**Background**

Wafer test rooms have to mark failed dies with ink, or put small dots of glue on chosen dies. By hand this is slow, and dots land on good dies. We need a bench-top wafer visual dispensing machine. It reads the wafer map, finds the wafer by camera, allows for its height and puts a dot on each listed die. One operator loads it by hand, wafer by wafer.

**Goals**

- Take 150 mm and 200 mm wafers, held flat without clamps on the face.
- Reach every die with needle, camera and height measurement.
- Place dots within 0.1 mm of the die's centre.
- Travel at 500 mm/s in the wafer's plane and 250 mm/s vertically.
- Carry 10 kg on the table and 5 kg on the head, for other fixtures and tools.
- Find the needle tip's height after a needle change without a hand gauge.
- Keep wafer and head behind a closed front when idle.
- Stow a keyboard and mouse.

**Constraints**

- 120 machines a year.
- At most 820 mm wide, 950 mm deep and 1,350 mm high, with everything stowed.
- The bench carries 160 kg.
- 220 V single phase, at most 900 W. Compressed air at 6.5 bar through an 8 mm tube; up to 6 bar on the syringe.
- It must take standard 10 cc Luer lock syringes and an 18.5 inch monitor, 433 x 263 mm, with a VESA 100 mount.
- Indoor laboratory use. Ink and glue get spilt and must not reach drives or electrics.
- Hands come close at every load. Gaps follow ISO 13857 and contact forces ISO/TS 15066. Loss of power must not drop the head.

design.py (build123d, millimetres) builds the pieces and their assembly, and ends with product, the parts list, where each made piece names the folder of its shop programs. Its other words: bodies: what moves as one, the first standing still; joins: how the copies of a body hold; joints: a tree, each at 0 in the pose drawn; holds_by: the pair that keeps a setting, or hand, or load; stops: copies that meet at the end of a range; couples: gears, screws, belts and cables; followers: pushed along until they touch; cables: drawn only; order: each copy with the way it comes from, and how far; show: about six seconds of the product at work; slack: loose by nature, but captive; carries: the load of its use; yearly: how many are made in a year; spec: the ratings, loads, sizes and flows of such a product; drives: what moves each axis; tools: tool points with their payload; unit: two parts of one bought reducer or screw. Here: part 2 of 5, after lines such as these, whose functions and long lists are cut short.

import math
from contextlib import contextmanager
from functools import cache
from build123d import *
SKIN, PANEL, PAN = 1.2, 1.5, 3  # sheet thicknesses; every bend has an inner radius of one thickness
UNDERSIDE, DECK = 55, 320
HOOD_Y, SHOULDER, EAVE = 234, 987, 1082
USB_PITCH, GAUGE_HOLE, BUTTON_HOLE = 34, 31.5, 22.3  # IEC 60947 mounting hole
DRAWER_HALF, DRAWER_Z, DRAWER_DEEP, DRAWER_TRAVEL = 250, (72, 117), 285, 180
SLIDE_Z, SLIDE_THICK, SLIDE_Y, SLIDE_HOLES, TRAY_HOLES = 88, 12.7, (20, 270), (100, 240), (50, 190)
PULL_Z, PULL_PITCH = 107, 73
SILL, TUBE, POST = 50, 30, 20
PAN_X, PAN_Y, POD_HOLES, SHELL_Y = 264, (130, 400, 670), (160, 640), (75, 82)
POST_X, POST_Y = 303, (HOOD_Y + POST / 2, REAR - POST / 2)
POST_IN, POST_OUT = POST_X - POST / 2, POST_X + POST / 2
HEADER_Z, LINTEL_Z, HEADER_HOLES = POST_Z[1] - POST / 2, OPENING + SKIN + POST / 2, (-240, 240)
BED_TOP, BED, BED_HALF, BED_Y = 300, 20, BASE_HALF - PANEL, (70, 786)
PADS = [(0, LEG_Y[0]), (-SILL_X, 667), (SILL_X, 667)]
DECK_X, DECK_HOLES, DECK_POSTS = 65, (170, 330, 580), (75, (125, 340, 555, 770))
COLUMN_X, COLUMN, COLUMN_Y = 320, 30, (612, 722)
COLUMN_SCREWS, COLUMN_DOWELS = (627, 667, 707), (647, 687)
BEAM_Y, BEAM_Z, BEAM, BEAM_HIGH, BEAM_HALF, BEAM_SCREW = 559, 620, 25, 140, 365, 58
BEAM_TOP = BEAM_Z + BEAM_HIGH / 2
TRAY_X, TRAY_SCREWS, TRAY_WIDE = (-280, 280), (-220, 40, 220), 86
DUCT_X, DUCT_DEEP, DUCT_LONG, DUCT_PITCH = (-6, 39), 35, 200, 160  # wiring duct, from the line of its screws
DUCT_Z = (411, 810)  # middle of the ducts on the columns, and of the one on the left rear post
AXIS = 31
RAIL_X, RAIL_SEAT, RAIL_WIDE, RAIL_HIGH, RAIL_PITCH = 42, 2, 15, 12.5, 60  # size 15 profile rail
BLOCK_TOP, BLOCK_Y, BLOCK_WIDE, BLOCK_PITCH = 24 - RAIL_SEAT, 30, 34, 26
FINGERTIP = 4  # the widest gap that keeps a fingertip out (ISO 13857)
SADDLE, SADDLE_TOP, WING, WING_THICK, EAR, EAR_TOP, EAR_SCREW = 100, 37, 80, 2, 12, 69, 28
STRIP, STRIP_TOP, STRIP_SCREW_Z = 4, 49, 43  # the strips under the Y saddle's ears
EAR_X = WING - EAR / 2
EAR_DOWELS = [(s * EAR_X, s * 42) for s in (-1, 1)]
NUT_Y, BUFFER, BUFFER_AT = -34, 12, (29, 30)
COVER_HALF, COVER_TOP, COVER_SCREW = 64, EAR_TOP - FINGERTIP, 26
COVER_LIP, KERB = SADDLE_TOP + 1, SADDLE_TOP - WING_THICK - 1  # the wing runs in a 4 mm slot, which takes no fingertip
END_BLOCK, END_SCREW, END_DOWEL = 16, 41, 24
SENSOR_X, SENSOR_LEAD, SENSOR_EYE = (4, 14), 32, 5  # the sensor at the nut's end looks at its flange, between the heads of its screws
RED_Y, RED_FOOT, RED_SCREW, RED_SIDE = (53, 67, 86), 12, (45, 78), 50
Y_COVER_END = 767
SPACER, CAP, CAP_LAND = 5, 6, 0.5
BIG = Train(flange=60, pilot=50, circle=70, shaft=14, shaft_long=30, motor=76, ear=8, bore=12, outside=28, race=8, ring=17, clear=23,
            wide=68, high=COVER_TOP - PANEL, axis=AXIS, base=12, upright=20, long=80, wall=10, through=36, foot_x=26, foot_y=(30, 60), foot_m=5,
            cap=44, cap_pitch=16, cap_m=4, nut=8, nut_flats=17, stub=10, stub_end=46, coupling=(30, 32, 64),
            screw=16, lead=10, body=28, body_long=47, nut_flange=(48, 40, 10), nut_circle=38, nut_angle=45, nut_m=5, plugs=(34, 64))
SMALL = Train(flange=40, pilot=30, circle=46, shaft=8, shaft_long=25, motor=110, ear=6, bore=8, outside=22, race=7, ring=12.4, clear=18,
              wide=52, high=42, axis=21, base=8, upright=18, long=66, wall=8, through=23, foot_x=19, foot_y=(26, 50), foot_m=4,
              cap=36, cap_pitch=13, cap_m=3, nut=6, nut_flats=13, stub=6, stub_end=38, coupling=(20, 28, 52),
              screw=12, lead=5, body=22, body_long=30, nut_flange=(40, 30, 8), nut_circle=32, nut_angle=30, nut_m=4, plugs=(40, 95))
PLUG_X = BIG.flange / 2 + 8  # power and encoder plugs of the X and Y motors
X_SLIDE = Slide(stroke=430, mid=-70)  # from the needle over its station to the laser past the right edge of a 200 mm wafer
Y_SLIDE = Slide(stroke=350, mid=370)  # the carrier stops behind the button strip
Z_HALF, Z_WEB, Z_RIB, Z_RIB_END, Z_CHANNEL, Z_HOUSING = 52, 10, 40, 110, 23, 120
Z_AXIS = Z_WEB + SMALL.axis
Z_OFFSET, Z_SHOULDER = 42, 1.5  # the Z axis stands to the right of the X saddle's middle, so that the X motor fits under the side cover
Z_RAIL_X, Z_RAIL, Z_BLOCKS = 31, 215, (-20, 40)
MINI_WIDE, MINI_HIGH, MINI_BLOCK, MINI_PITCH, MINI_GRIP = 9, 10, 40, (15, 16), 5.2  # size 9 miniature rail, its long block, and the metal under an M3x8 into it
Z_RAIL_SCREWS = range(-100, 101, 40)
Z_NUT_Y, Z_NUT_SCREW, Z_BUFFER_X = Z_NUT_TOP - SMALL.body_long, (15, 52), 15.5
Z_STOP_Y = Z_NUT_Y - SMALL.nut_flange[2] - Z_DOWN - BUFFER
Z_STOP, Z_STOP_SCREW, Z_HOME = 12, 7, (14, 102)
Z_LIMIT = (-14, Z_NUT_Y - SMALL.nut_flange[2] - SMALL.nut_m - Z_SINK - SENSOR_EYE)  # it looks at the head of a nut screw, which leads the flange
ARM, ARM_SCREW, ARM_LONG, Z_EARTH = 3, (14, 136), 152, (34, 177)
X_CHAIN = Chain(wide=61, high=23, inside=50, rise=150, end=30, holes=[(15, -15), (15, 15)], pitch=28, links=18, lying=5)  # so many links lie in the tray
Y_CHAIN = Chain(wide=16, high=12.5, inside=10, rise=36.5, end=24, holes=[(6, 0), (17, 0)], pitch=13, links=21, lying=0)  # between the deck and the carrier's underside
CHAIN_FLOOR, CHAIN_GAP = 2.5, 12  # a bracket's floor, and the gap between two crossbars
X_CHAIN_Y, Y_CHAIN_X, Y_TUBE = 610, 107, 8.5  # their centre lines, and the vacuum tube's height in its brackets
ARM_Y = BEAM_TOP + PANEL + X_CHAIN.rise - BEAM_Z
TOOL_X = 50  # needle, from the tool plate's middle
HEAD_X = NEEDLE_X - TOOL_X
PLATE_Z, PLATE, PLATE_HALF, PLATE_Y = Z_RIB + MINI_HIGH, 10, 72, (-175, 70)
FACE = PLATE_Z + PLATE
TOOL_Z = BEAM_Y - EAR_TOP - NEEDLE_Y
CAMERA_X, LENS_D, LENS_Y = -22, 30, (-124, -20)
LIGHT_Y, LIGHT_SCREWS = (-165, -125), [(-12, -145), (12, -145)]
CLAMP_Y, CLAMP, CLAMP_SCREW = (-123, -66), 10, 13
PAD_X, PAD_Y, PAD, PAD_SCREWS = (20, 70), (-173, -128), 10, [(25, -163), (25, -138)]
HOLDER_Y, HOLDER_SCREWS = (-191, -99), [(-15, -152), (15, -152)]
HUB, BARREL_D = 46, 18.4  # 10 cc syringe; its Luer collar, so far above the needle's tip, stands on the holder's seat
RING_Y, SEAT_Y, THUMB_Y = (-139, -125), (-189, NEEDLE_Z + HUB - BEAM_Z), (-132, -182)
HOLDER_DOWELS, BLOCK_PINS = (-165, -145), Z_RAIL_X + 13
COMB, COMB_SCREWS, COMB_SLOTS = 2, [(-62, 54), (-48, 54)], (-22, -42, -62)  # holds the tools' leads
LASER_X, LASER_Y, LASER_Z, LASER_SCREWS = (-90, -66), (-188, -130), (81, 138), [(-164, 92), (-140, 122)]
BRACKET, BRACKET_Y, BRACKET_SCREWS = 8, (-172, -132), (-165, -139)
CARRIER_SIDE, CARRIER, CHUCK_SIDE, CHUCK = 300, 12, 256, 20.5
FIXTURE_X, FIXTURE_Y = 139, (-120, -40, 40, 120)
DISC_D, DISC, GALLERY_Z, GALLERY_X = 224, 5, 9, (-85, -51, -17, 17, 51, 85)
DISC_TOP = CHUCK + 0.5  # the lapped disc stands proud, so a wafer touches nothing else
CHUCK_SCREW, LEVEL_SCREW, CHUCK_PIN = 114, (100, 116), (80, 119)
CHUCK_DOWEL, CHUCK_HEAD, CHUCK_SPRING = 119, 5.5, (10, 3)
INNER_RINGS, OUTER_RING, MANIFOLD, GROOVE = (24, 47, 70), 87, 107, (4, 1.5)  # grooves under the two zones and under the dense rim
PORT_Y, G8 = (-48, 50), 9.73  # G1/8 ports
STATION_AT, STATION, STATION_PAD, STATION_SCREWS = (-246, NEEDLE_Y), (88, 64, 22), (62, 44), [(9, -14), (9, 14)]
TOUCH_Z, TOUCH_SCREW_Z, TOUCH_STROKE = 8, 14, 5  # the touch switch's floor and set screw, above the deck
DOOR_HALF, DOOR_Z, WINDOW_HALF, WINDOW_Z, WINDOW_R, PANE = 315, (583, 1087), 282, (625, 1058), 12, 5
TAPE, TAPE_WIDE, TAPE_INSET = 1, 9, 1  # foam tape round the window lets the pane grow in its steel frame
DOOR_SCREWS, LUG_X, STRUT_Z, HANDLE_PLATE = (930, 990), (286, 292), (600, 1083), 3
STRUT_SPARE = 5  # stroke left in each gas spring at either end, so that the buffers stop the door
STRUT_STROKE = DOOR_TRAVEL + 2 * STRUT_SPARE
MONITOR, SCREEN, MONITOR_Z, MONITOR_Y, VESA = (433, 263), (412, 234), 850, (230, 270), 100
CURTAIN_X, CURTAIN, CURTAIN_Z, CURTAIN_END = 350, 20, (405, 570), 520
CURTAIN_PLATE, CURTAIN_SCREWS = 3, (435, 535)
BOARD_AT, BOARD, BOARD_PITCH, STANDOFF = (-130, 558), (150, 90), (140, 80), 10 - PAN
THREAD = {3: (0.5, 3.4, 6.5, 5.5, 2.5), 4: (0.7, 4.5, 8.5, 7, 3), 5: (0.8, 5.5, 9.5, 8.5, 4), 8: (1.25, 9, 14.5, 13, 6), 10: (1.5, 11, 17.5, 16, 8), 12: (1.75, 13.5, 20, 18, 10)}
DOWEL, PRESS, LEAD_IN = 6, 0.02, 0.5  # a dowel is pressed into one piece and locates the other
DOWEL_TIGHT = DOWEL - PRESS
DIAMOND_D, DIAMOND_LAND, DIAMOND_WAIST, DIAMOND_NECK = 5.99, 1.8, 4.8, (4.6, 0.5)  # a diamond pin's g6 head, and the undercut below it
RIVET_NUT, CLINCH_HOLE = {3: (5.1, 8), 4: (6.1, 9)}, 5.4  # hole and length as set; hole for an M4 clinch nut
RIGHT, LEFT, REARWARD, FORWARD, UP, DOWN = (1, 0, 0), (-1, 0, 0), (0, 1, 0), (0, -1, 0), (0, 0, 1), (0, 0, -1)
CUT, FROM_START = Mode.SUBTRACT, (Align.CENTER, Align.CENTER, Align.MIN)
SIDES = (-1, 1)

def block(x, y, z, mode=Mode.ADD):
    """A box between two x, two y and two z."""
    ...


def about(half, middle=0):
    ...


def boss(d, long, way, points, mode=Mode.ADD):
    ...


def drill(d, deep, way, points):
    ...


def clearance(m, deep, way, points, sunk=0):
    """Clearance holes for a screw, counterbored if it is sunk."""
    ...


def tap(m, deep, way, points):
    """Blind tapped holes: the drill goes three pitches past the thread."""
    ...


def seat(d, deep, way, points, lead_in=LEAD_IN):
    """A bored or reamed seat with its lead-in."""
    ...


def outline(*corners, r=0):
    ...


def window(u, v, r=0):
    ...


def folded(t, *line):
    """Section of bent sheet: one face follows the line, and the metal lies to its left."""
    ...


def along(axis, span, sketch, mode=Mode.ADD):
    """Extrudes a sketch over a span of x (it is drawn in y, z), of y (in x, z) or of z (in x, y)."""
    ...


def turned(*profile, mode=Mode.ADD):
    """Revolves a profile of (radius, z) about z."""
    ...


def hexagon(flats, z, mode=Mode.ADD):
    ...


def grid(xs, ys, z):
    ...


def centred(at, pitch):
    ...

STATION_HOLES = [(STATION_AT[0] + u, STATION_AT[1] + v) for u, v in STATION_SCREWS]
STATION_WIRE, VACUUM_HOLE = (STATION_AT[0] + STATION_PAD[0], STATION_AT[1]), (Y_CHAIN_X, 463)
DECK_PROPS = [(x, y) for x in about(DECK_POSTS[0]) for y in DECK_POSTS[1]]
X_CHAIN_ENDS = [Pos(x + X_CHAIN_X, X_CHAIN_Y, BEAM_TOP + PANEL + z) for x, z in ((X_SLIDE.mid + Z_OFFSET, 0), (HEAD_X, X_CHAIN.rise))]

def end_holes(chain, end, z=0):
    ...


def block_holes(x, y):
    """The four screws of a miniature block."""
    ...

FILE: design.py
# ======== Bed and bridge
def rail_seats(slide):
    """The two rail grooves of X or Y, cut from z = 0; each rail lies against its groove's outer wall."""
    for s in SIDES:
        along("z", (-RAIL_SEAT, 0), window(sorted((s * (RAIL_X - RAIL_WIDE / 2 - 3), s * (RAIL_X + RAIL_WIDE / 2))), about(slide.rail / 2 + 6, slide.mid), 5.5), CUT)


def axis_seats(slide):
    """Rail grooves and the holes of X or Y."""
    mid = slide.mid
    rail_seats(slide)
    tap(4, 10.5, DOWN, [(s * RAIL_X, mid + y, -RAIL_SEAT) for s in SIDES for y in slide.rail_holes])
    tap(5, 10, DOWN, [(x, mid + slide.end + y, 0) for x, y in BIG.feet] + [(x, mid + y, 0) for x, y in slide.end_screws])
    seat(DOWEL_TIGHT, 9, DOWN, [(x, mid + y, 0) for x, y in slide.dowels])
    tap(3, 5, DOWN, [(x, mid + y, 0) for x, y in zip(SENSOR_X, slide.sensors)])
    drill(10.5, BEAM, DOWN, [(x, mid + y - s * SENSOR_LEAD, 0) for s, x, y in zip(SIDES, SENSOR_X, slide.sensors)])


def make_bed():
    """The origin is on the top face."""
    ear, (front, rear), notch = COLUMN_X + COLUMN / 2 + 4, BED_Y, POST_IN - 3
    right = [(BED_HALF, front), (BED_HALF, POST_Y[0] - 16), (notch, POST_Y[0] - 16), (notch, POST_Y[0] + 16), (BED_HALF, POST_Y[0] + 16), (BED_HALF, COLUMN_Y[0] - 6),
             (ear, COLUMN_Y[0] - 6), (ear, COLUMN_Y[1] + 4), (notch, COLUMN_Y[1] + 4), (notch, rear)]
    with BuildPart() as part:
        with BuildSketch():
            Polygon(*right, *[(-x, y) for x, y in right[::-1]], align=None)
        extrude(amount=-BED)
        uprights = part.edges().filter_by(Axis.Z)
        fillet([e for e in uprights if abs(e.center().X) == notch and e.center().Y < rear or (abs(e.center().X), e.center().Y) == (BED_HALF, COLUMN_Y[0] - 6)], 6.5)
        for s in SIDES:
            for span in ((115, 370), (445, 630)):
                along("z", (-BED, 0), window(sorted((s * 85, s * 255)), span, 20), CUT)
            along("z", (-BED, 0), window(sorted((s * 85, s * 240)), (700, 762), 20), CUT)
        axis_seats(Y_SLIDE)
        drill(16.5, BED, DOWN, grid([PLUG_X], [Y_SLIDE.mid + y for y in Y_SLIDE.plugs], 0))
        drill(10.5, BED, DOWN, [(*STATION_WIRE, 0)])
        clearance(10, BED, DOWN, [(*p, 0) for p in PADS], sunk=10.5)
        clearance(8, BED, DOWN, grid(about(COLUMN_X), COLUMN_SCREWS, 0))
        seat(DOWEL_TIGHT, 9, DOWN, grid(about(COLUMN_X), COLUMN_DOWELS, 0))
        tap(5, 10, DOWN, [(*p, 0) for p in STATION_HOLES + DECK_PROPS] + grid(about(RED_SCREW[0]), [RED_SCREW[1]], 0))
        for s in SIDES:
            tap(4, 8.5, (-s, 0, 0), grid([s * BED_HALF], DECK_HOLES + SHELL_Y[1:], -BED / 2))
    return part.part


@cache
def make_column():
    """The origin is on the bed, in the column's middle plane."""
    (front, rear), seat_y = COLUMN_Y, BEAM_Y + BEAM
    top, ledge = BEAM_TOP - BED_TOP, BEAM_Z - BEAM_HIGH / 2 - BED_TOP
    with BuildPart() as part:
        with BuildSketch(Plane.YZ) as side:
            Polygon((front, 0), (rear, 0), (rear, 250), (seat_y + 70, top), (seat_y, top), (seat_y, ledge), (seat_y - 16, ledge), (seat_y - 16, ledge - 18), (front, ledge - 18), align=None)
            fillet(side.vertices().sort_by_distance((front, ledge - 18, 0))[0], 12)
            with Locations((seat_y, ledge)):
                Circle(6.5, mode=CUT)  # clears the beam's corner
        extrude(amount=COLUMN / 2, both=True)
        tap(8, 18, UP, grid([0], COLUMN_SCREWS, 0))
        seat(DOWEL, 9, UP, grid([0], COLUMN_DOWELS, 0))
        tap(8, 17, REARWARD, [(0, seat_y, BEAM_Z - BED_TOP + s * BEAM_SCREW) for s in SIDES])
        seat(DOWEL_TIGHT, 9, REARWARD, [(0, seat_y, BEAM_Z - BED_TOP)])
        tap(4, 10.5, FORWARD, [(0, rear, z - BED_TOP) for z in about(DUCT_PITCH / 2, DUCT_Z[0])])
    return part.part


def make_beam():
    """Built in the X axis' frame, with y = 0 on the machine's centre plane."""
    with BuildPart() as part:
        block(about(BEAM_HIGH / 2), about(BEAM_HALF), (-BEAM, 0))
        axis_seats(X_SLIDE)
        seat(DOWEL, 9, UP, grid([0], about(COLUMN_X), -BEAM))
        clearance(8, BEAM, DOWN, grid(about(BEAM_SCREW), about(COLUMN_X), 0), sunk=10)
        tap(4, 8.5, RIGHT, grid([-BEAM_HIGH / 2], TRAY_SCREWS, -BEAM / 2))
    return part.part


def make_cable_tray():
    """The origin is on the beam's top, over its screws."""
    with BuildPart() as part:
        along("x", TRAY_X, folded(PANEL, (-12, 14), (-12, 0), (TRAY_WIDE - 12, 0), (TRAY_WIDE - 12, 14)))
        clearance(4, PANEL, UP, grid(TRAY_SCREWS, [0], 0))
        drill(CLINCH_HOLE, PANEL, DOWN, end_holes(X_CHAIN, Pos(0, -BEAM_Y - BEAM / 2, -BEAM_TOP) * X_CHAIN_ENDS[0]))
    return part.part


def make_cable_arm():
    """Carries the moving end of the X chain; built in the Z axis' frame."""
    with BuildPart() as part:
        along("x", about(26), folded(ARM, (ARM_Y, -ARM_LONG), (ARM_Y, 0), (ARM_SCREW[1] - 9, 0)))
        clearance(4, ARM, DOWN, grid(about(ARM_SCREW[0]), [ARM_SCREW[1]], 0))
        drill(CLINCH_HOLE, ARM, FORWARD, [(x - HEAD_X, ARM_Y, BEAM_Y - EAR_TOP - y) for x, y, _ in end_holes(X_CHAIN, X_CHAIN_ENDS[1])])
    return part.part


# ======== X and Y axes
def nut_holes(train, y):
    u, v = (train.nut_circle / 2 * f(math.radians(train.nut_angle)) for f in (math.cos, math.sin))
    return [(s * u, y, t * v) for s in SIDES for t in SIDES]


SADDLE_SCREWS = [(s * RAIL_X + u, y) for s in SIDES for u in about(BLOCK_PITCH / 2) for y in about(BLOCK_Y)]


@cache
def make_saddle():
    """Its wings pass under the cover's lips, and its ears rise beside them."""
    side, wing = RAIL_X + BLOCK_WIDE / 2, SADDLE_TOP - WING_THICK
    land = side + 3
    right = [(land, BLOCK_TOP), (land, wing), (WING, wing), (WING, EAR_TOP), (WING - EAR, EAR_TOP), (WING - EAR, SADDLE_TOP)]
    with BuildPart() as part:
        along("y", about(SADDLE / 2), outline(*right, *[(-x, z) for x, z in right[::-1]]))
        block((side, land), about(SADDLE / 2), (BLOCK_TOP - 3, BLOCK_TOP))  # reference edge for the master rail's blocks
        block(about(21), (NUT_Y, SADDLE / 2), about(20, AXIS))
        drill(BIG.nut_flange[0] + 1, SADDLE / 2 + NUT_Y, REARWARD, [(0, -SADDLE / 2, AXIS)])
        seat(BIG.body + 0.1, BIG.body_long + 1, REARWARD, [(0, NUT_Y, AXIS)])
        drill(BIG.screw + 1.5, SADDLE / 2 - NUT_Y, REARWARD, [(0, NUT_Y, AXIS)])
        tap(5, 12, REARWARD, [(x, y, AXIS + z) for x, y, z in nut_holes(BIG, NUT_Y)])
        clearance(4, SADDLE_TOP - BLOCK_TOP, DOWN, [(*p, SADDLE_TOP) for p in SADDLE_SCREWS])
        tap(5, 12, DOWN, grid(about(EAR_X), about(EAR_SCREW), EAR_TOP))
        seat(DOWEL_TIGHT, 9, DOWN, [(*p, EAR_TOP) for p in EAR_DOWELS])
        for s in SIDES:  # for the strips; only the Y saddle has them
            tap(4, 7.5, (-s, 0, 0), grid([s * WING], about(EAR_SCREW), STRIP_SCREW_Z))
    return part.part


@cache
def make_ear_strip():
    """Fills the gap between an ear of the Y saddle and the deck; in the saddle's frame."""
    inner, low, top = WING - EAR, DECK - BED_TOP + FINGERTIP, SADDLE_TOP - WING_THICK - 0.5
    with BuildPart() as part:
        along("y", about(SADDLE / 2), outline((inner, low), (WING + STRIP, low), (WING + STRIP, STRIP_TOP), (WING, STRIP_TOP), (WING, top), (inner, top)))
        clearance(4, STRIP, LEFT, grid([WING + STRIP], about(EAR_SCREW), STRIP_SCREW_Z))
    return part.part


def drive_housing(t):
    """Fixed bearing and motor flange on one cradle; the origin is under the bearing face."""
    motor, centre = t.long - t.wall, lambda y: [(0, y, t.axis)]
    cradle = outline((0, 0), (t.long, 0), (t.long, t.high), (motor, t.high), (motor, t.base), (t.upright, t.base), (t.upright, t.high), (0, t.high))
    along("x", about(t.wide / 2), cradle)
    seat(t.outside, t.pair, REARWARD, centre(0))
    drill(t.clear, t.upright, REARWARD, centre(0))
    tap(t.cap_m, 2 * t.cap_m + 0.5, REARWARD, [(x, 0, t.axis + z) for x, z in t.cap_holes])
    seat(t.pilot + 0.1, 3.5, FORWARD, centre(t.long))
    drill(t.through, t.wall, FORWARD, centre(t.long))
    drill(4, t.wall, FORWARD, [(x, t.long, t.axis + z) for x, z in t.motor_holes if z > 0])
    tap(4, t.wall, FORWARD, [(x, t.long, t.axis + z) for x, z in t.motor_holes if z < 0])
    clearance(t.foot_m, t.base, UP, [(*p, 0) for p in t.feet])
    seat(DOWEL, t.base, UP, [(*p, 0) for p in t.dowels])


@cache
def make_drive_housing():
    with BuildPart() as part:
        drive_housing(BIG)
        tap(4, 8, REARWARD, grid(about(BUFFER_AT[0]), [0], BUFFER_AT[1]))
        tap(4, 8.5, DOWN, grid(about(COVER_SCREW), [BIG.upright / 2], BIG.high))
    return part.part


def make_z_drive_housing():
    with BuildPart() as part:
        drive_housing(SMALL)
    return part.part


def bearing_cap(t):
    """Only its land bears, so the screws clamp the outer rings whatever their width."""
    with BuildPart() as part:
        along("y", (-CAP, -CAP_LAND), window(about(t.cap / 2), about(t.cap / 2), 3))
        boss(t.outside - 0.5, CAP_LAND, FORWARD, [(0, 0, 0)])
        seat(t.clear, CAP, REARWARD, [(0, -CAP, 0)])
        clearance(t.cap_m, CAP, REARWARD, [(x, -CAP, z) for x, z in t.cap_holes])
    return part.part


@cache
def make_bearing_cap():
    return bearing_cap(BIG)


def make_z_bearing_cap():
    return bearing_cap(SMALL)


def bearing_spacer(t):
    with BuildPart() as part:
        Cylinder(t.ring / 2 - 0.5, SPACER, align=FROM_START)
        drill(t.bore + 0.1, SPACER, UP, [(0, 0, 0)])
    return part.part


@cache
def make_bearing_spacer():
    return bearing_spacer(BIG)


def make_z_bearing_spacer():
    return bearing_spacer(SMALL)


@cache
def make_end_block():
    """Holds the floating bearing; the origin is under the face toward the saddle."""
    right = [(END_SCREW + 7, 0), (END_SCREW + 7, BIG.base), (BIG.wide / 2, BIG.base), (BIG.wide / 2, BIG.high)]
    with BuildPart() as part:
        along("y", (-END_BLOCK, 0), outline(*right, *[(-x, z) for x, z in right[::-1]]))
        seat(26.01, 10, FORWARD, [(0, 0, AXIS)])  # 6000 bearing, free to slide 1 mm as the screw warms
        drill(21, END_BLOCK, FORWARD, [(0, 0, AXIS)])
        tap(4, 8, FORWARD, grid(about(BUFFER_AT[0]), [0], BUFFER_AT[1]))
        seat(DOWEL, 9, UP, grid(about(END_DOWEL), [-END_BLOCK / 2], 0))
        clearance(5, BIG.base, DOWN, grid(about(END_SCREW), [-END_BLOCK / 2], BIG.base))
        tap(4, 8.5, DOWN, grid(about(COVER_SCREW), [-END_BLOCK / 2], BIG.high))
    return part.part


def axis_cover(span, screws):
    along("y", span, folded(PANEL, (COVER_HALF, COVER_LIP), (COVER_HALF, COVER_TOP), (-COVER_HALF, COVER_TOP), (-COVER_HALF, COVER_LIP)))
    clearance(4, PANEL, DOWN, grid(about(COVER_SCREW), screws, COVER_TOP))


def make_x_cover():
    with BuildPart() as part:
        axis_cover((-X_SLIDE.end - END_BLOCK, X_SLIDE.end + BIG.long + BIG.motor), X_SLIDE.cover_screws)
    return part.part


def make_y_cover():
    mid = Y_SLIDE.mid
    end = Y_COVER_END - mid
    with BuildPart() as part:
        axis_cover((RED_Y[0] - mid, end - 2 * PANEL), Y_SLIDE.cover_screws[1:])
        along("x", about(COVER_HALF - 2 * PANEL - 0.5), folded(PANEL, (end, 2), (end, COVER_TOP), (end - 10, COVER_TOP)))
        for s in SIDES:
            clearance(4, PANEL, (-s, 0, 0), [(s * COVER_HALF, sum(RED_Y[:2]) / 2 - mid, RED_SIDE)])
    return part.part


def make_red_end():
    """The origin is on the bed, under the front face."""
    inner, wall = COVER_HALF - PANEL, RED_Y[1] - RED_Y[0]
    right = [(COVER_HALF, 0), (COVER_HALF, COVER_LIP - 0.5), (inner, COVER_LIP - 0.5), (inner, BIG.high - 1.5), (inner - 1.5, BIG.high - 1.5), (inner - 1.5, BIG.high)]
    with BuildPart() as part:
        along("y", (0, wall), outline(*right, *[(-x, z) for x, z in right[::-1]]))
        block(about(COVER_HALF), (wall, RED_Y[2] - RED_Y[0]), (0, RED_FOOT))
        clearance(5, RED_FOOT, DOWN, grid(about(RED_SCREW[0]), [RED_SCREW[1] - RED_Y[0]], RED_FOOT))
        for s in SIDES:
            tap(4, 8.5, (-s, 0, 0), [(s * inner, wall / 2, RED_SIDE)])
    return part.part


# ======== Table
def corners(u, v, z):
    return grid(about(u), about(v), z)


def make_carrier():
    half = CARRIER_SIDE / 2
    with BuildPart() as part:
        along("z", (0, CARRIER), window(about(half), about(half), 4))
        clearance(5, CARRIER, DOWN, corners(EAR_X, EAR_SCREW, CARRIER), sunk=5.5)
        drill(5, CARRIER, DOWN, corners(CHUCK_SCREW, CHUCK_SCREW, CARRIER))
        seat(DOWEL, CARRIER, UP, [(*p, 0) for p in EAR_DOWELS])
        seat(DOWEL_TIGHT, CARRIER, DOWN, grid(about(CHUCK_DOWEL), [0], CARRIER))
        drill(4, CARRIER, DOWN, grid(about(FIXTURE_X), FIXTURE_Y, CARRIER))  # for other fixtures
        drill(4, CARRIER, DOWN, [(Y_CHAIN_X, half - y, CARRIER) for y, _ in Y_CHAIN.holes])  # for the chain's end
    return part.part


def make_chuck():
    half, floor, (wide, deep) = CHUCK_SIDE / 2, DISC_TOP - DISC, GROOVE
    reach = lambda r, offset: (r * r - offset * offset) ** 0.5
    feeds = [(x, -reach(MANIFOLD, x)) for x in GALLERY_X] + [(reach(MANIFOLD, PORT_Y[0]), PORT_Y[0]), (reach(INNER_RINGS[-1], PORT_Y[1]), PORT_Y[1])]
    with BuildPart() as part:
        along("z", (0, CHUCK), window(about(half), about(half), 6))
        seat(DISC_D + 0.2, CHUCK - floor, DOWN, [(0, 0, CHUCK)])
        with BuildSketch(Plane.XY.offset(floor)):  # the tee feeds the inner zone; the hand valve feeds the manifold, and that the outer zone
            for r in (MANIFOLD, OUTER_RING, *INNER_RINGS[::-1]):
                Circle(r + wide / 2)
                Circle(r - wide / 2, mode=CUT)
            for angle in (0, 90):
                SlotCenterToCenter(2 * INNER_RINGS[-1], wide, rotation=angle)
            with PolarLocations((OUTER_RING + MANIFOLD) / 2, 4):
                SlotCenterToCenter(MANIFOLD - OUTER_RING, wide)
        extrude(amount=-deep, mode=CUT)
        for x, y in feeds[:-2]:  # spare ports of the manifold, plugged
            drill(6.8, half + y + 3, REARWARD, [(x, -half, GALLERY_Z)])
        seat(8, 12, REARWARD, grid(GALLERY_X, [-half], GALLERY_Z), 1.5)
        for x, y in feeds[-2:]:
            drill(8.8, half - x + 3, LEFT, [(half, y, GALLERY_Z)])
        drill(G8, 8, LEFT, grid([half], PORT_Y, GALLERY_Z))  # G1/8
        drill(2.5, floor - deep - GALLERY_Z, DOWN, [(*p, floor - deep) for p in feeds])
        clearance(5, CHUCK, DOWN, corners(CHUCK_SCREW, CHUCK_SCREW, CHUCK))
        drill(CHUCK_SPRING[0] + 0.5, CHUCK_HEAD + CHUCK_SPRING[1], DOWN, corners(CHUCK_SCREW, CHUCK_SCREW, CHUCK))
        seat(DOWEL, 9, UP, grid(about(CHUCK_DOWEL), [0], 0))
        drill(5, CHUCK, DOWN, corners(*LEVEL_SCREW, CHUCK))
        seat(DOWEL_TIGHT, 11, DOWN, [(*CHUCK_PIN, CHUCK)])
    return part.part


def make_needle_station():
    """The origin is on the deck, at the middle of the left end."""
    long, wide, high = STATION
    with BuildPart() as part:
        along("y", about(wide / 2), outline((0, 0), (long, 0), (long, high), (35, high), (35, 11.5), (0, 11.5)))
        seat(STATION_PAD[1] + 0.1, high - TOUCH_Z, DOWN, [(STATION_PAD[0], 0, high)])
        drill(4, wide / 2, FORWARD, [(STATION_PAD[0], wide / 2, TOUCH_SCREW_Z)])
        drill(10.5, high, UP, [(STATION_PAD[0], 0, 0)])
        clearance(5, 11.5, UP, [(*p, 0) for p in STATION_SCREWS])
    return part.part


# ======== Z axis and head, all built in the Z axis' frame
Z_EAR_SCREWS = [(x, y) for x in about(EAR_SCREW, -Z_OFFSET) for y in about(EAR_X)]


def make_z_base():
    left, top = -Z_OFFSET - SADDLE / 2, Z_HOUSING + SMALL.long
    with BuildPart() as part:
        along("z", (0, Z_WEB), outline((Z_HALF, -Z_RIB_END), (Z_HALF, top), (-Z_HALF, top), (-Z_HALF, WING + 2), (left, WING + 2), (left, -WING - 2), (-Z_HALF, -WING - 2), (-Z_HALF, -Z_RIB_END), r=7.5))
        for s in SIDES:
            block((s * Z_CHANNEL, s * (Z_RAIL_X + 6)), about(Z_RIB_END), (Z_WEB, Z_RIB))
            block((s * Z_CHANNEL, s * (Z_RAIL_X - MINI_WIDE / 2)), about(Z_RIB_END), (Z_RIB, Z_RIB + Z_SHOULDER))  # the rail's reference edge
        tap(3, 6.5, DOWN, grid(about(Z_RAIL_X), Z_RAIL_SCREWS, Z_RIB))
        clearance(5, Z_WEB, DOWN, [(*p, Z_WEB) for p in Z_EAR_SCREWS])
        seat(DOWEL, Z_WEB, UP, [(y - Z_OFFSET, -x, 0) for x, y in EAR_DOWELS])
        drill(4, Z_WEB, DOWN, [(x, Z_HOUSING + y, Z_WEB) for x, y in SMALL.feet] + grid(about(Z_STOP_SCREW), [Z_STOP_Y - Z_STOP / 2], Z_WEB))
        drill(4, Z_WEB, DOWN, grid(about(ARM_SCREW[0]), [ARM_SCREW[1]], Z_WEB) + [(*Z_EARTH, Z_WEB)])
        seat(DOWEL_TIGHT, Z_WEB, DOWN, [(x, Z_HOUSING + y, Z_WEB) for x, y in SMALL.dowels])
        drill(3, Z_WEB, DOWN, [(*Z_HOME, Z_WEB), (*Z_LIMIT, Z_WEB)])
    return part.part


def make_z_nut_block():
    """The origin is on the screw's axis, on the face that meets the nut's flange."""
    long = SMALL.body_long
    with BuildPart() as part:
        block(about(20), (0, long), (-15, PLATE_Z - Z_AXIS))
        seat(SMALL.body + 0.1, long, REARWARD, [(0, 0, 0)])
        tap(4, 9.5, REARWARD, nut_holes(SMALL, 0))
        tap(4, 8, FORWARD, [(Z_BUFFER_X, long, 0)])
        tap(4, 8, DOWN, grid(about(Z_NUT_SCREW[0]), [Z_NUT_SCREW[1] - Z_NUT_Y], PLATE_Z - Z_AXIS))
    return part.part


def make_z_stop():
    """Lower stop and grease shield; the origin is on the web, under the face that carries the buffer."""
    high = Z_RIB - Z_WEB
    with BuildPart() as part:
        block(about(Z_CHANNEL - 0.5), (-Z_STOP, 0), (0, high))
        clearance(4, high, DOWN, grid(about(Z_STOP_SCREW), [-Z_STOP / 2], high))
        drill(4, Z_STOP, FORWARD, [(Z_BUFFER_X, 0, SMALL.axis)])
    return part.part


PLATE_BLOCK_SCREWS = [p for x in about(Z_RAIL_X) for y in Z_BLOCKS for p in block_holes(x, y)]
PLATE_NUT_SCREWS = [(x, Z_NUT_SCREW[1]) for x in about(Z_NUT_SCREW[0])]
PLATE_BACK_SCREWS = [(x, y + CLAMP / 2) for x in about(CLAMP_SCREW, CAMERA_X) for y in CLAMP_Y] + [(CAMERA_X + x, y) for x, y in LIGHT_SCREWS] + [(LASER_X[1] + BRACKET / 2, y) for y in BRACKET_SCREWS]


def make_tool_plate():
    with BuildPart() as part:
        along("z", (0, PLATE), window(about(PLATE_HALF), PLATE_Y, 4))
        clearance(3, PLATE, DOWN, [(*p, PLATE) for p in PLATE_BLOCK_SCREWS], sunk=PLATE - MINI_GRIP)
        clearance(4, PLATE, DOWN, [(*p, PLATE) for p in PLATE_NUT_SCREWS], sunk=4.5)
        clearance(4, PLATE, UP, [(*p, 0) for p in PLATE_BACK_SCREWS], sunk=4.5)
        drill(4, PLATE, DOWN, [(*p, PLATE) for p in PAD_SCREWS + COMB_SCREWS])
        seat(DOWEL_TIGHT, PLATE, DOWN, grid([TOOL_X], HOLDER_DOWELS, PLATE) + grid([BLOCK_PINS], Z_BLOCKS, PLATE))  # the upper two pins lie against the blocks
    return part.part


def make_lead_comb():
    """The tools' leads are tied into its slots, so that the Z stroke pulls on no plug; the origin is on the tool plate's face."""
    top, reach, (left, right) = PLATE_Y[1], TOOL_Z - FACE, (-PLATE_HALF, COMB_SLOTS[0] + 10)
    with BuildPart() as part:
        along("x", (left, right), folded(COMB, (top - 22, 0), (top, 0), (top, reach + 10)))
        block((COMB_SCREWS[1][0] + 7, right), (top - 22, top - 10), (0, COMB), CUT)  # clears the screws of block and nut
        clearance(4, COMB, UP, [(*p, 0) for p in COMB_SCREWS])
        for x in COMB_SLOTS:
            along("y", (top - COMB, top), window(about(3.5, x), (reach - 3.5, reach + 14), 3), CUT)
            drill(3.4, COMB, FORWARD, [(x, top, reach - 9)])  # for the tie
    return part.part


@cache
def make_lens_clamp():
    """A slit collar; the origin is on the lens' axis."""
    back, nose = FACE - TOOL_Z, LENS_D / 2 + 11
    with BuildPart() as part:
        along("y", (0, CLAMP), outline((-20, back), (20, back), (20, nose), (-20, nose), r=1))
        seat(LENS_D + 0.05, CLAMP, FORWARD, [(0, CLAMP, 0)])
        block(about(0.8), (0, CLAMP), (0, nose), CUT)
        clearance(4, 20, LEFT, [(20, CLAMP / 2, nose - 5.5)])
        drill(4, 20, RIGHT, [(-20, CLAMP / 2, nose - 5.5)])
        tap(4, 8, UP, grid(about(CLAMP_SCREW), [CLAMP / 2], back))
    return part.part


def make_laser_bracket():
    with BuildPart() as part:
        along("x", (0, BRACKET), window(BRACKET_Y, (0, 70), 1))
        drill(3, BRACKET, RIGHT, [(0, y, z - FACE) for y, z in LASER_SCREWS])
        tap(4, 8, UP, grid([BRACKET / 2], BRACKET_SCREWS, 0))
    return part.part


def make_holder_pad():
    with BuildPart() as part:
        along("z", (0, PAD), window(PAD_X, PAD_Y, 2))
        clearance(4, PAD, DOWN, [(*p, PAD) for p in PAD_SCREWS])
        drill(3, PAD, DOWN, [(TOOL_X + x, y, PAD) for x, y in HOLDER_SCREWS])
        seat(DOWEL, PAD, UP, grid([TOOL_X], HOLDER_DOWELS, 0))
    return part.part


RING_FRONT, SEAT_FRONT, HOLDER_BACK = 15, 10, FACE + PAD - TOOL_Z

def make_syringe_holder():
    """x = 0 and z = 0 on the needle's axis."""
    (low, high), back = HOLDER_Y, HOLDER_BACK
    with BuildPart() as part:
        with BuildSketch(Plane.XY.offset(back)) as plate:
            Polygon((-15, low), (15, low), (15, low + 18), (20, low + 28), (20, high), (-20, high), (-20, low + 28), (-15, low + 18), align=None)
            fillet(plate.vertices().group_by(Axis.Y)[1], 12)
        extrude(amount=6)
        block(about(16), RING_Y, (back, RING_FRONT))
        block(about(11), SEAT_Y, (back, SEAT_FRONT))
        seat(BARREL_D + 0.2, RING_Y[1] - RING_Y[0], FORWARD, [(0, RING_Y[1], 0)])
        seat(8.2, SEAT_Y[1] - SEAT_Y[0], FORWARD, [(0, SEAT_Y[1], 0)])
        drill(4, RING_FRONT, DOWN, [(0, THUMB_Y[0], RING_FRONT)])
        drill(4, SEAT_FRONT, DOWN, [(0, THUMB_Y[1], SEAT_FRONT)])
        seat(DOWEL, 6, UP, grid([0], HOLDER_DOWELS, back))
        clearance(3, 6, UP, [(*p, back) for p in HOLDER_SCREWS] + grid((-15, 15), (-119, -112, -105), back))
    return part.part


def make_interface_board():
    with BuildPart() as part:
        along("z", (0, 1.6), window(about(BOARD[0] / 2), about(BOARD[1] / 2)))
        drill(3.2, 1.6, UP, [(*p, 0) for p in centred((0, 0), BOARD_PITCH)])
    return part.part


# ======== Standard parts
@cache
def cap_screw(m, long):
    head, key = THREAD[m][3:]
    with BuildPart() as part:
        turned((0, -long), (0.39 * m, -long), (m / 2, 0.12 * m - long), (m / 2, 0), (head / 2, 0), (head / 2, 0.9 * m), (0.45 * head, m), (0, m))
        hexagon(key, (0.45 * m, m), CUT)
    return part.part


@cache
def button_screw(m, long):
    r, high = 0.95 * m, 0.55 * m
    with BuildPart() as part:
        turned((0, -long), (0.39 * m, -long), (m / 2, 0.12 * m - long), (m / 2, 0), (r, 0), (r, 0.15 * high), (0.91 * r, 0.4 * high), (0.41 * r, high), (0, high))
        hexagon({3: 2, 4: 2.5}[m], (0.4 * high, high), CUT)
    return part.part


@cache
def set_screw(m, long):
    with BuildPart() as part:
        turned((0, -long), (m / 2 - 0.6, -long), (m / 2, 0.6 - long), (m / 2, 0), (0, 0))
        hexagon(m / 2, (-m / 2, 0), CUT)
    return part.part


@cache
def nut(m, flats, high):
    with BuildPart() as part:
        hexagon(flats, (0, high))
        drill(m, high, UP, [(0, 0, 0)])
    return part.part


@cache
def pin(d, low, high):
    with BuildPart() as part:
        turned((0, low), (d / 2 - 0.6, low), (d / 2, low + 0.6), (d / 2, high - 0.6), (d / 2 - 0.6, high), (0, high))
    return part.part


@cache
def diamond_pin(shank, long):
    """Its round shank is pressed in; its head is relieved along x, and bears on two lands only."""
    r, head, land, neck, foot = DOWEL / 2, DIAMOND_D / 2, DIAMOND_LAND / 2, DIAMOND_NECK[0] / 2, shank + DIAMOND_NECK[1]
    with BuildPart() as part:
        turned((0, 0), (r - 0.6, 0), (r, 0.6), (r, shank), (neck, shank), (neck, foot), (head, foot), (head, long - 0.6), (head - 0.5, long), (0, long))
        for s in SIDES:
            along("z", (foot, long), outline((s * land, r), (s * DIAMOND_WAIST / 2, 0), (s * land, -r), (s * DOWEL, -r), (s * DOWEL, r)), CUT)
    return part.part


@cache
def ring(inside, outside, high):
    with BuildPart() as part:
        Cylinder(outside / 2, high, align=FROM_START)
        drill(inside, high, UP, [(0, 0, 0)])
    return part.part


@cache
def clinch_nut():
    with BuildPart() as part:
        turned((2, -0.9), (2.7, -0.9), (2.7, 0), (3.95, 0), (3.95, 2), (2, 2))
    return part.part


@cache
def rivet_nut(m):
    """Flush with the tube, so that a skin bears on both; its thin rim and the bulge behind the wall are not drawn"""
    d, long = RIVET_NUT[m]
    with BuildPart() as part:
        turned((m / 2, -long), (d / 2, -long), (d / 2, 0), (m / 2 + 0.3, 0), (m / 2 + 0.3, -3), (m / 2, -3))
    return part.part


@cache
def nylon_nut(m, flats):
    with BuildPart() as part:
        hexagon(flats, (0, 0.8 * m))
        turned((0, 0.8 * m), (0.47 * flats, 0.8 * m), (0.4 * flats, m + 1), (0, m + 1))
        drill(m, m + 1, UP, [(0, 0, 0)])
    return part.part


@cache
def circlip():
    with BuildPart() as part:
        add(ring(8, 16, 1))
        block((0, 8), about(3.5), (0, 1), CUT)
    return part.part


def cable_gland():
    with BuildPart() as part:
        turned((0, -8), (6, -8), (6, 7), (8.3, 7), (8.3, 17), (6, 22), (0, 22))
        hexagon(15, (0, 3.5))
        drill(6.5, 30, UP, [(0, 0, -8)])
    return part.part


def deck_elbow():
    """z = 0 is the deck's face, on which its O-ring seals; the tube leaves toward +y."""
    high = Y_TUBE
    with BuildPart() as part:
        turned((0, -16), (5, -16), (5, -10), (6, -10), (6, 0), (6, high + 6), (0, high + 6))
        hexagon(17, (0, 3))
        boss(10, 16, REARWARD, [(0, 0, high)])
        drill(4.4, 19 + high, UP, [(0, 0, -16)])
        drill(4, 16, REARWARD, [(0, 0, high)])
        drill(6.1, 9, FORWARD, [(0, 16, high)])
        drill(6.1, 9, UP, [(0, 0, -16)])
    return part.part


def grommet(hole, bore, sheet):
    """z = 0 is the sheet's top face."""
    r, lip = hole / 2, hole / 2 + 2
    with BuildPart() as part:
        turned((bore / 2, 1.5), (lip, 1.5), (lip, 0), (r, 0), (r, -sheet), (r + 0.8, -sheet), (r - 0.5, -sheet - 3), (bore / 2, -sheet - 3))
    return part.part


@cache
def buffer():
    with BuildPart() as part:
        turned((0, -6), (2, -6), (2, 0), (4, 0), (4, BUFFER - 1), (3, BUFFER), (0, BUFFER))
    return part.part


@cache
def thumbscrew():
    with BuildPart() as part:
        turned((0, -10), (2, -10), (2, 0), (4, 0), (4, 2), (6.5, 2), (6.5, 7), (5.5, 8), (0, 8))
        with Locations((0, 0, 5)), PolarLocations(6.8, 16):
            Cylinder(0.7, 6, mode=CUT)
    return part.part


# ======== Bought motion parts
def rail_section(wide, high, play=0.0):
    half, waist = wide / 2 + play, 0.4 * wide + play
    right = [(half, 0), (half, 0.5 * high + play), (waist, 0.58 * high + play), (waist, 0.7 * high - play), (half, 0.78 * high - play), (half, high + play)]
    return outline(*right, *[(-x, z) for x, z in right[::-1]])


@cache
def profile_rail(slide):
    with BuildPart() as part:
        along("y", about(slide.rail / 2), rail_section(RAIL_WIDE, RAIL_HIGH))
        drill(4.5, RAIL_HIGH, DOWN, grid([0], slide.rail_holes, RAIL_HIGH))
        drill(7.5, 5.3, DOWN, grid([0], slide.rail_holes, RAIL_HIGH))
    return part.part


@cache
def rail_block():
    with BuildPart() as part:
        block(about(BLOCK_WIDE / 2), about(12), (4.5, 24))
        block(about(16.5), about(20), (4.5, 23))  # end caps and seals
        along("y", about(20), rail_section(RAIL_WIDE, RAIL_HIGH, 0.05), CUT)
        drill(4, 6, DOWN, grid(about(BLOCK_PITCH / 2), [0], 24))
    return part.part


@cache
def mini_rail(long):
    holes = [(0, 7.5 - long / 2 + 20 * k, 6.5) for k in range(int(long // 20) + 1)]
    with BuildPart() as part:
        along("y", about(long / 2), rail_section(MINI_WIDE, 6.5))
        drill(3.5, 6.5, DOWN, holes)
        drill(6, 3.5, DOWN, holes)
    return part.part


@cache
def mini_block():
    with BuildPart() as part:
        block(about(10), about(15), (2, MINI_HIGH))
        block(about(9.7), about(MINI_BLOCK / 2), (2, MINI_HIGH - 0.3))
        along("y", about(MINI_BLOCK / 2), rail_section(MINI_WIDE, 6.5, 0.05), CUT)
        drill(3, 3.2, DOWN, [(*p, MINI_HIGH) for p in block_holes(0, 0)])
    return part.part


@cache
def ball_screw(t, long, tail):
    """Along z, from the shoulder at the fixed bearing; tail is the floating journal."""
    r, thread_end = t.screw / 2, t.nut_y + t.nut + 2
    journal = [(0, tail), (4.5, tail), (5, tail - 0.5), (5, 9.05), (4, 9.05), (4, 8), (5, 8), (5, 0)] if tail else [(0, 0)]  # with its circlip groove
    with BuildPart() as part:
        turned(*[(u, -long - v) for u, v in journal], (r - 1, -long), (r, 1 - long), (r, 0), (t.bore / 2, 0), (t.bore / 2, thread_end), (t.stub / 2, thread_end), (t.stub / 2, t.stub_end - 0.5), (t.stub / 2 - 0.5, t.stub_end), (0, t.stub_end))
    return part.part


@cache
def floating_outer_ring():
    with BuildPart() as part:
        turned((10.6, 0), (13, 0), (13, 8), (10.6, 8), (10.6, 7.5), (7.65, 7.5), (7.65, 0.5), (10.6, 0.5))  # with its shields
    return part.part


@cache
def ball_nut(t):
    d, flats, thick = t.nut_flange
    with BuildPart() as part:
        boss(d, thick, FORWARD, [(0, 0, 0)])
        block(about(d), (-thick, 0), about(flats / 2), Mode.INTERSECT)
        boss(t.body, t.body_long, REARWARD, [(0, 0, 0)])
        drill(t.screw + 0.1, thick + t.body_long, REARWARD, [(0, -thick, 0)])
        clearance(t.nut_m, thick, FORWARD, nut_holes(t, 0))
    return part.part


def coupling_screws(t, z):
    d, start, end = t.coupling
    return grid([(t.shaft + d) / 4], (start + 4.5, end - 4.5), z)


@cache
def coupling(t):
    """Two slit hubs on a disc pack; along y, from the screw's shoulder."""
    d, start, end = t.coupling
    long, hub = end - start, 9
    with BuildPart() as part:
        boss(d - 4, long, REARWARD, [(0, start, 0)])
        for y, way, bore in ((start, REARWARD, t.stub), (end, FORWARD, t.shaft)):
            boss(d, hub, way, [(0, y, 0)])
            drill(bore, long / 2, way, [(0, y, 0)])
            block((0, d), (y, y + (hub + 1) * way[1]), about(0.5), CUT)
            block((0, d), (y + hub * way[1], y + (hub + 1) * way[1]), (0, d), CUT)
        drill(6, d, UP, coupling_screws(t, 3))
        clearance(3, 3, UP, coupling_screws(t, 0))
        drill(3, d, DOWN, coupling_screws(t, 0))
    return part.part


@cache
def motor_case(t):
    half, cut = t.flange / 2, t.circle / 8**0.5 - 4.5
    with BuildPart() as part:
        along("y", (0, t.motor), window(about(half), about(half), 3))
        for s in SIDES:
            for k in SIDES:
                block((s * cut, s * half), (t.ear, t.motor), (k * cut, k * half), CUT)
        boss(t.pilot, 3, FORWARD, [(0, 0, 0)])
        for y in t.plugs:
            block((half, half + 16), about(9, y), about(7))
        drill(t.shaft + 0.1, 15, REARWARD, [(0, -3, 0)])
        drill(half + 1, 40.2, REARWARD, [(0, 11.9, 0)])
        clearance(4, t.ear, REARWARD, [(x, 0, z) for x, z in t.motor_holes])
    return part.part


@cache
def motor_rotor(t):
    with BuildPart() as part:
        boss(t.shaft, t.shaft_long + 12, REARWARD, [(0, -t.shaft_long, 0)])
        boss(t.flange / 2, 40, REARWARD, [(0, 12, 0)])
    return part.part


@cache
def limit_sensor():
    with BuildPart() as part:
        block(about(4.5), (-22, -4), (0, 5))
        block(about(3), (-6, -4.6), (4.7, 5), CUT)  # window
        block(about(4.5), (-4, 4), (0, 2.5))
        clearance(3, 2.5, UP, [(0, 0, 0)])
    return part.part


@cache
def chain_end(chain):
    """An energy chain's end bracket. The origin is under the face that meets the links; the leads are tied to the teeth at its other end."""
    wide = chain.inside
    with BuildPart() as part:
        block((0, chain.end), about(chain.wide / 2), (0, chain.high))
        block((0, chain.end), about(wide / 2), (CHAIN_FLOOR, chain.high), CUT)
        with Locations((chain.end - 2, 0, 0)), GridLocations(0, 10, 1, wide // 10):
            Box(4, 3, 2 * CHAIN_FLOOR, mode=CUT)
        clearance(4, CHAIN_FLOOR, UP, [(*p, 0) for p in chain.holes])
    return part.part


def chain_run(chain):
    """The fixed bracket, with the links that lie in the tray: two side bands, and two crossbars to a link."""
    span = (-chain.lying * chain.pitch, 0)
    with BuildPart() as part:
        block(span, about(chain.wide / 2), (0, chain.high))
        block(span, about(chain.inside / 2), (CHAIN_FLOOR, chain.high - CHAIN_FLOOR), CUT)
        with Locations(*[(-k * chain.pitch - CHAIN_GAP / 2, 0, 0) for k in range(chain.lying)]):
            Box(CHAIN_GAP, chain.inside, chain.high, align=FROM_START, mode=CUT)
        add(chain_end(chain))
    return part.part


@cache
def wiring_duct():
    """The origin is on its back, midway between the screws; its side slots and the seam of its lid are not drawn"""
    (left, right), wall = DUCT_X, 1.5
    screws_at = [(0, 0, z) for z in about(DUCT_PITCH / 2)]
    with BuildPart() as part:
        along("z", about(DUCT_LONG / 2), window(DUCT_X, (0, DUCT_DEEP)))
        along("z", about(DUCT_LONG / 2), window((left + wall, right - wall), (wall, DUCT_DEEP - wall)), CUT)
        clearance(4, wall, REARWARD, screws_at)
        drill(8.5, wall, FORWARD, [(x, DUCT_DEEP, z) for x, _, z in screws_at])
    return part.part


# ======== Bought parts of door and drawer
STRUT_TUBE = STRUT_STROKE + 30
STRUT_ROD = STRUT_Z[1] - STRUT_Z[0] - STRUT_TUBE + 13 + STRUT_SPARE


@cache
def strut_tube():
    with BuildPart() as part:
        turned((0, -STRUT_TUBE), (7.5, -STRUT_TUBE), (7.5, -13), (3, -10), (3, -4), (0, -4))
        boss(12, 8, RIGHT, [(-4, 0, 0)])
        clearance(4, 8, RIGHT, [(-4, 0, 0)])
        drill(6.1, 5, UP, [(0, 0, -STRUT_TUBE)])
        drill(12.1, STRUT_TUBE - 22, UP, [(0, 0, 5 - STRUT_TUBE)])
    return part.part


@cache
def strut_rod():
    with BuildPart() as part:
        turned((0, 4), (3, 4), (3, STRUT_ROD - 8), (6, STRUT_ROD - 8), (6, STRUT_ROD), (0, STRUT_ROD))
        boss(12, 22, RIGHT, [(-11, 0, 0)])
        clearance(4, 22, RIGHT, [(-11, 0, 0)])
    return part.part


@cache
def slide_outer():
    front, rear = SLIDE_Y
    with BuildPart() as part:
        block((-10, 0), SLIDE_Y, about(13.5))
        block((-8.8, -1.2), (front, rear - 2), about(12.3), CUT)
        block((-10, -8.8), (front, rear - 2), about(8), CUT)
        for s in SIDES:
            block((-4.2, -1.2), (front, rear - 12 - DRAWER_TRAVEL), (6 * s, 12.3 * s))
        clearance(4, 1.2, LEFT, grid([0], SLIDE_HOLES, 0))
    return part.part


@cache
def slide_inner():
    front, rear = SLIDE_Y
    with BuildPart() as part:
        block((-8.7, -4.5), (front, rear - 2), about(12.2))
        block((-SLIDE_THICK, -8.7), (front, rear - 2), about(7.9))
        for s in SIDES:
            block((-4.5, -1.4), (rear - 12, rear - 2), (6 * s, 12.2 * s))
        drill(9, SLIDE_THICK, LEFT, grid([0], SLIDE_HOLES, 0))
        drill(4, SLIDE_THICK, LEFT, grid([0], TRAY_HOLES, 0))
    return part.part


def pull_plate():
    """The origin is on the drawer's face, level with the bail's hinge."""
    with BuildPart() as part:
        along("y", (-1.5, 0), window(about(44), (-34, 8), 3))
        along("y", (-1.5, -0.7), window(about(30), (-27, -1), 12), CUT)
        for x in about(PULL_PITCH / 2):
            block(about(7.5, x), (-12, 0), (-11, 8))
            block(about(4.2, x), (-12, -3.5), (-11, 4.5), CUT)
            drill(3.1, 15, RIGHT, [(x - 7.5, -7, 0)])
        drill(3, 3.5, FORWARD, grid(about(PULL_PITCH / 2), [0], -7))
    return part.part


def pull_bail():
    half = PULL_PITCH / 2
    with BuildPart() as part:
        along("y", (-9.5, -4.5), window(about(half + 4), (-34, 30), 16))
        along("y", (-9.5, -4.5), window(about(half - 4), (-27, 30), 12), CUT)
        block(about(half + 4), (-9.5, -4.5), (0, 30), CUT)
        for x in about(half):
            boss(6.5, 8, RIGHT, [(x - 4, -7, 0)])
            boss(3, 14, RIGHT, [(x - 7, -7, 0)])
    return part.part


def keyboard():
    with BuildPart() as part:
        along("z", (0, 14), window(about(145), about(58), 5))
        with Locations((0, 0, 16)), GridLocations(19, 19, 14, 5):
            Box(16, 16, 4)
    return part.part


def mouse():
    with BuildPart() as part:
        along("z", (0, 26), window(about(29), about(50), 26))
        fillet(part.edges().group_by(Axis.Z)[-1], 16)
    return part.part


def monitor():
    deep = MONITOR_Y[1] - MONITOR_Y[0]
    with BuildPart() as part:
        along("y", (0, 14), window(about(MONITOR[0] / 2), about(MONITOR[1] / 2), 1))
        along("y", (14, deep), window(about(170), about(105), 10))
        block(about(SCREEN[0] / 2), (0, 3), about(SCREEN[1] / 2, 2), CUT)
        block((-160, -110), (18, 34), (105, 117))  # plugs
        drill(4, 9, FORWARD, [(x, deep, z) for x in about(VESA / 2) for z in about(VESA / 2)])
    return part.part


def screen():
    with BuildPart() as part:
        block(about(SCREEN[0] / 2), (1, 3), about(SCREEN[1] / 2, 2))
    return part.part


@cache
def door_switch():
    with BuildPart() as part:
        along("z", (-9, 0), window(about(7.5), about(POST / 2 + 1), 2))
        clearance(3, 9, UP, [(0, 0, -9)], sunk=3)
    return part.part


@cache
def door_magnet():
    with BuildPart() as part:
        along("y", (0, 14), window(about(6), about(10), 2))
    return part.part


def glazing_tape():
    """Four lengths, butted round the window; the origin is on the door frame's back."""
    border = lambda out: window(about(WINDOW_HALF + out), (WINDOW_Z[0] - out, WINDOW_Z[1] + out))
    with BuildPart() as part:
        along("y", (0, TAPE), border(TAPE_INSET + TAPE_WIDE))
        along("y", (0, TAPE), border(TAPE_INSET), CUT)
    return part.part


def light_curtain(s):
    """One bar of the pair, on side s; the origin is on its centre line, on the face that meets its plate."""
    (low, high), long = CURTAIN_Z, CURTAIN_END - HOOD_Y - POST - CURTAIN_PLATE

    def ell(inset):
        return outline((inset, high - inset), (inset, low + inset), (long - inset, low + inset), (long - inset, low + CURTAIN - inset), (CURTAIN - inset, low + CURTAIN - inset), (CURTAIN - inset, high - inset))

    with BuildPart() as part:
        along("x", about(CURTAIN / 2), ell(0))
        along("x", about(0.5, -s * CURTAIN / 2), ell(4), CUT)  # the beams' window
        drill(4, 7, REARWARD, [(0, 0, z) for z in CURTAIN_SCREWS])
    return part.part


def work_light():
    with BuildPart() as part:
        block(about(250), (0, 3), about(9))
        along("x", about(228), outline((3, -9), (9, -9), (15, -2), (15, 9), (3, 9)))
        clearance(4, 3, REARWARD, grid(HEADER_HOLES, [0], 0))
    return part.part


# ======== Bought controls; z = 0 is the panel's face
@cache
def button_body():
    with BuildPart() as part:
        turned((0, -36), (8, -36), (8, -24), (11, -24), (11, 0), (14, 0), (14, 1), (12, 2.5), (9, 2.5), (9, -3), (0, -3))
    return part.part


@cache
def button_cap():
    with BuildPart() as part:
        turned((0, -3), (8.9, -3), (8.9, 2.5), (8, 3), (0, 3))
    return part.part


def selector_knob():
    with BuildPart() as part:
        add(button_cap())
        along("z", (3, 14), window(about(4), about(8.5), 3.5))
    return part.part


def stop_body():
    with BuildPart() as part:
        turned((0, -38), (9, -38), (9, -24), (11, -24), (11, 0), (17, 0), (17, 2.5), (16, 3), (16, 5), (14, 7), (0, 7))
    return part.part


def stop_collar():
    with BuildPart() as part:
        turned((0, 7), (13, 7), (13, 17), (0, 17))
    return part.part


def stop_mushroom():
    with BuildPart() as part:
        turned((0, 17), (14, 17), (18, 21), (18, 29), (16, 32), (9, 34), (0, 34.5))
    return part.part


def usb_socket():
    with BuildPart() as part:
        along("z", (-26, -PANEL), window(about(6), about(22), 4))
        block(about(4), about(8.5), (-PANEL, 0.5))
        block(about(2.6), about(6.3), (-9, 0.5), CUT)
        block((0.2, 2), about(5.5), (-9, 0))  # tongue
        drill(3, 8, DOWN, grid([0], about(USB_PITCH / 2), -PANEL))
    return part.part


def gauge_body():
    with BuildPart() as part:
        along("z", (0, 7), window(about(20), about(22), 4))
        block(about(15.5), about(15.5), (-36, 0))
        along("z", (6.5, 7), window(about(16.5), about(18.5), 2), CUT)  # seam between the panel frame and the instrument
        along("z", (6.5, 7), window(about(16), about(18), 1.5))
        block(about(14), (-8, 15), (6, 7), CUT)
        for x in (-10.5, 0, 10.5):
            along("z", (7, 8), window(about(4.5, x), (-15.5, -10.5), 2))
    return part.part


def gauge_display():
    with BuildPart() as part:
        block(about(14), (-8, 15), (6, 7))
    return part.part


def gauge_clip():
    with BuildPart() as part:
        block(about(19), about(19), (-PANEL - 12, -PANEL))
        block(about(15.5), about(15.5), (-PANEL - 12, -PANEL), CUT)
    return part.part


def beacon_base():
    with BuildPart() as part:
        turned((0, -12), (11, -12), (11, 0), (30, 0), (30, 14), (12, 14), (12, 44), (0, 44))
        block((-38, -20), about(8), (0, 10))
        boss(16, 30, UP, [(-39, 0, 0)])  # buzzer
    return part.part


def beacon_dome():
    with BuildPart() as part:
        turned((27, 14), (30, 14), (30, 36), (31.5, 37), (31.5, 56), (28, 61), (0, 63), (0, 60), (27, 58))
        for z in (20, 26, 32):
            turned((29.2, z), (31, z - 1.5), (31, z + 1.5), mode=CUT)
        with Locations((0, 0, 48)), PolarLocations(31.5, 36):  # flutes
            Box(1.6, 1.5, 14, mode=CUT)
    return part.part


def dispense_valve():
    """The origin is on the box's left wall, at the outlet."""
    with BuildPart() as part:
        block((0, 45), (-38, 20), (-28, 12))
        block((45, 85), (-14, 14), (-20, 10))  # solenoid
        boss(11, 10, LEFT, [(0, 0, 0)])
        drill(6.1, 6, RIGHT, [(-10, 0, 0)])
        drill(3, 8, RIGHT, grid([0], (-14, 14), -22))
    return part.part


def valve_knob():
    with BuildPart() as part:
        turned((0, 0), (5, 0), (5, 12), (3.5, 12), (3.5, 15), (6, 15), (6, 22), (0, 22))
    return part.part


def box_regulator():
    """The origin is on the box's right wall, at the knob."""
    with BuildPart() as part:
        block((-55, 0), about(19), about(20))
        boss(14, 10, RIGHT, [(0, 0, 0)])
        boss(15, 15, RIGHT, [(10, 0, 0)])
        boss(12, 3, RIGHT, [(25, 0, 0)])
        drill(3, 3, REARWARD, [(13, -7.5, 0)])  # the knob's set screw
        drill(3, 8, LEFT, [(0, 0, z) for z in (-15, 15)])
    return part.part


# ======== Bought tools and chuck parts
def porous_disc():
    with BuildPart() as part:
        Cylinder(DISC_D / 2, DISC, align=FROM_START)
    return part.part


def port_fitting(*balls):
    """A G1/8 stem along x, with the round bodies of its branches."""
    boss(G8, 6, LEFT, [(0, 0, 0)])
    boss(13, balls[0][0], RIGHT, [(0, 0, 0)])
    for x, y, z in balls:
        with Locations((x, y, z)):
            Sphere(8.8)
    drill(4.2, 10, RIGHT, [(-6, 0, 0)])


def zone_valve():
    with BuildPart() as part:
        port_fitting((22, 0, 1))
        boss(10, 32, RIGHT, [(26, 0, -2)])
        boss(8, 14, UP, [(43, 0, -2)])
        boss(15, 27, UP, [(58, 0, -9)])
        boss(11, 12, REARWARD, [(58, 0, 11)])
        drill(6.1, 9, FORWARD, [(58, 12, 11)])
        drill(7, 2, DOWN, [(58, 0, 18)])
    return part.part


def vacuum_tee():
    with BuildPart() as part:
        port_fitting((26, 0, 1), (41, -6, 1))
        boss(12, 16, RIGHT, [(41, -6, 1)])
        boss(12, 20, REARWARD, [(26, 0, 1)])
        drill(6.1, 9, LEFT, [(57, -6, 1)])
        drill(6.1, 9, FORWARD, [(26, 20, 1)])
    return part.part


def touch_pad():
    with BuildPart() as part:
        turned((0, 0), (STATION_PAD[1] / 2, 0), (STATION_PAD[1] / 2, 11), (5.05, 11), (5.05, 9), (7.05, 9), (7.05, 1), (0, 1))
    return part.part


def touch_plunger():
    with BuildPart() as part:
        turned((0, 1 + TOUCH_STROKE), (7, 1 + TOUCH_STROKE), (7, 9), (5, 9), (5, 18), (0, 18))
    return part.part


def syringe():
    """Syringe parts stand on z, with z = 0 at the needle's tip."""
    r = BARREL_D / 2
    with BuildPart() as part:
        turned((1, 41), (2, 41), (2, HUB), (5.2, HUB), (5.2, 56), (r, 64), (r, 152), (r - 1.2, 152), (r - 1.2, 64.5), (1, 56))
        along("z", (150, 152), window(about(17), about(11), 8))
        drill(BARREL_D - 2.4, 2, UP, [(0, 0, 150)])
    return part.part


def piston():
    with BuildPart() as part:
        turned((0, 106), (BARREL_D / 2 - 1.17, 112), (BARREL_D / 2 - 1.17, 122), (0, 122))
    return part.part
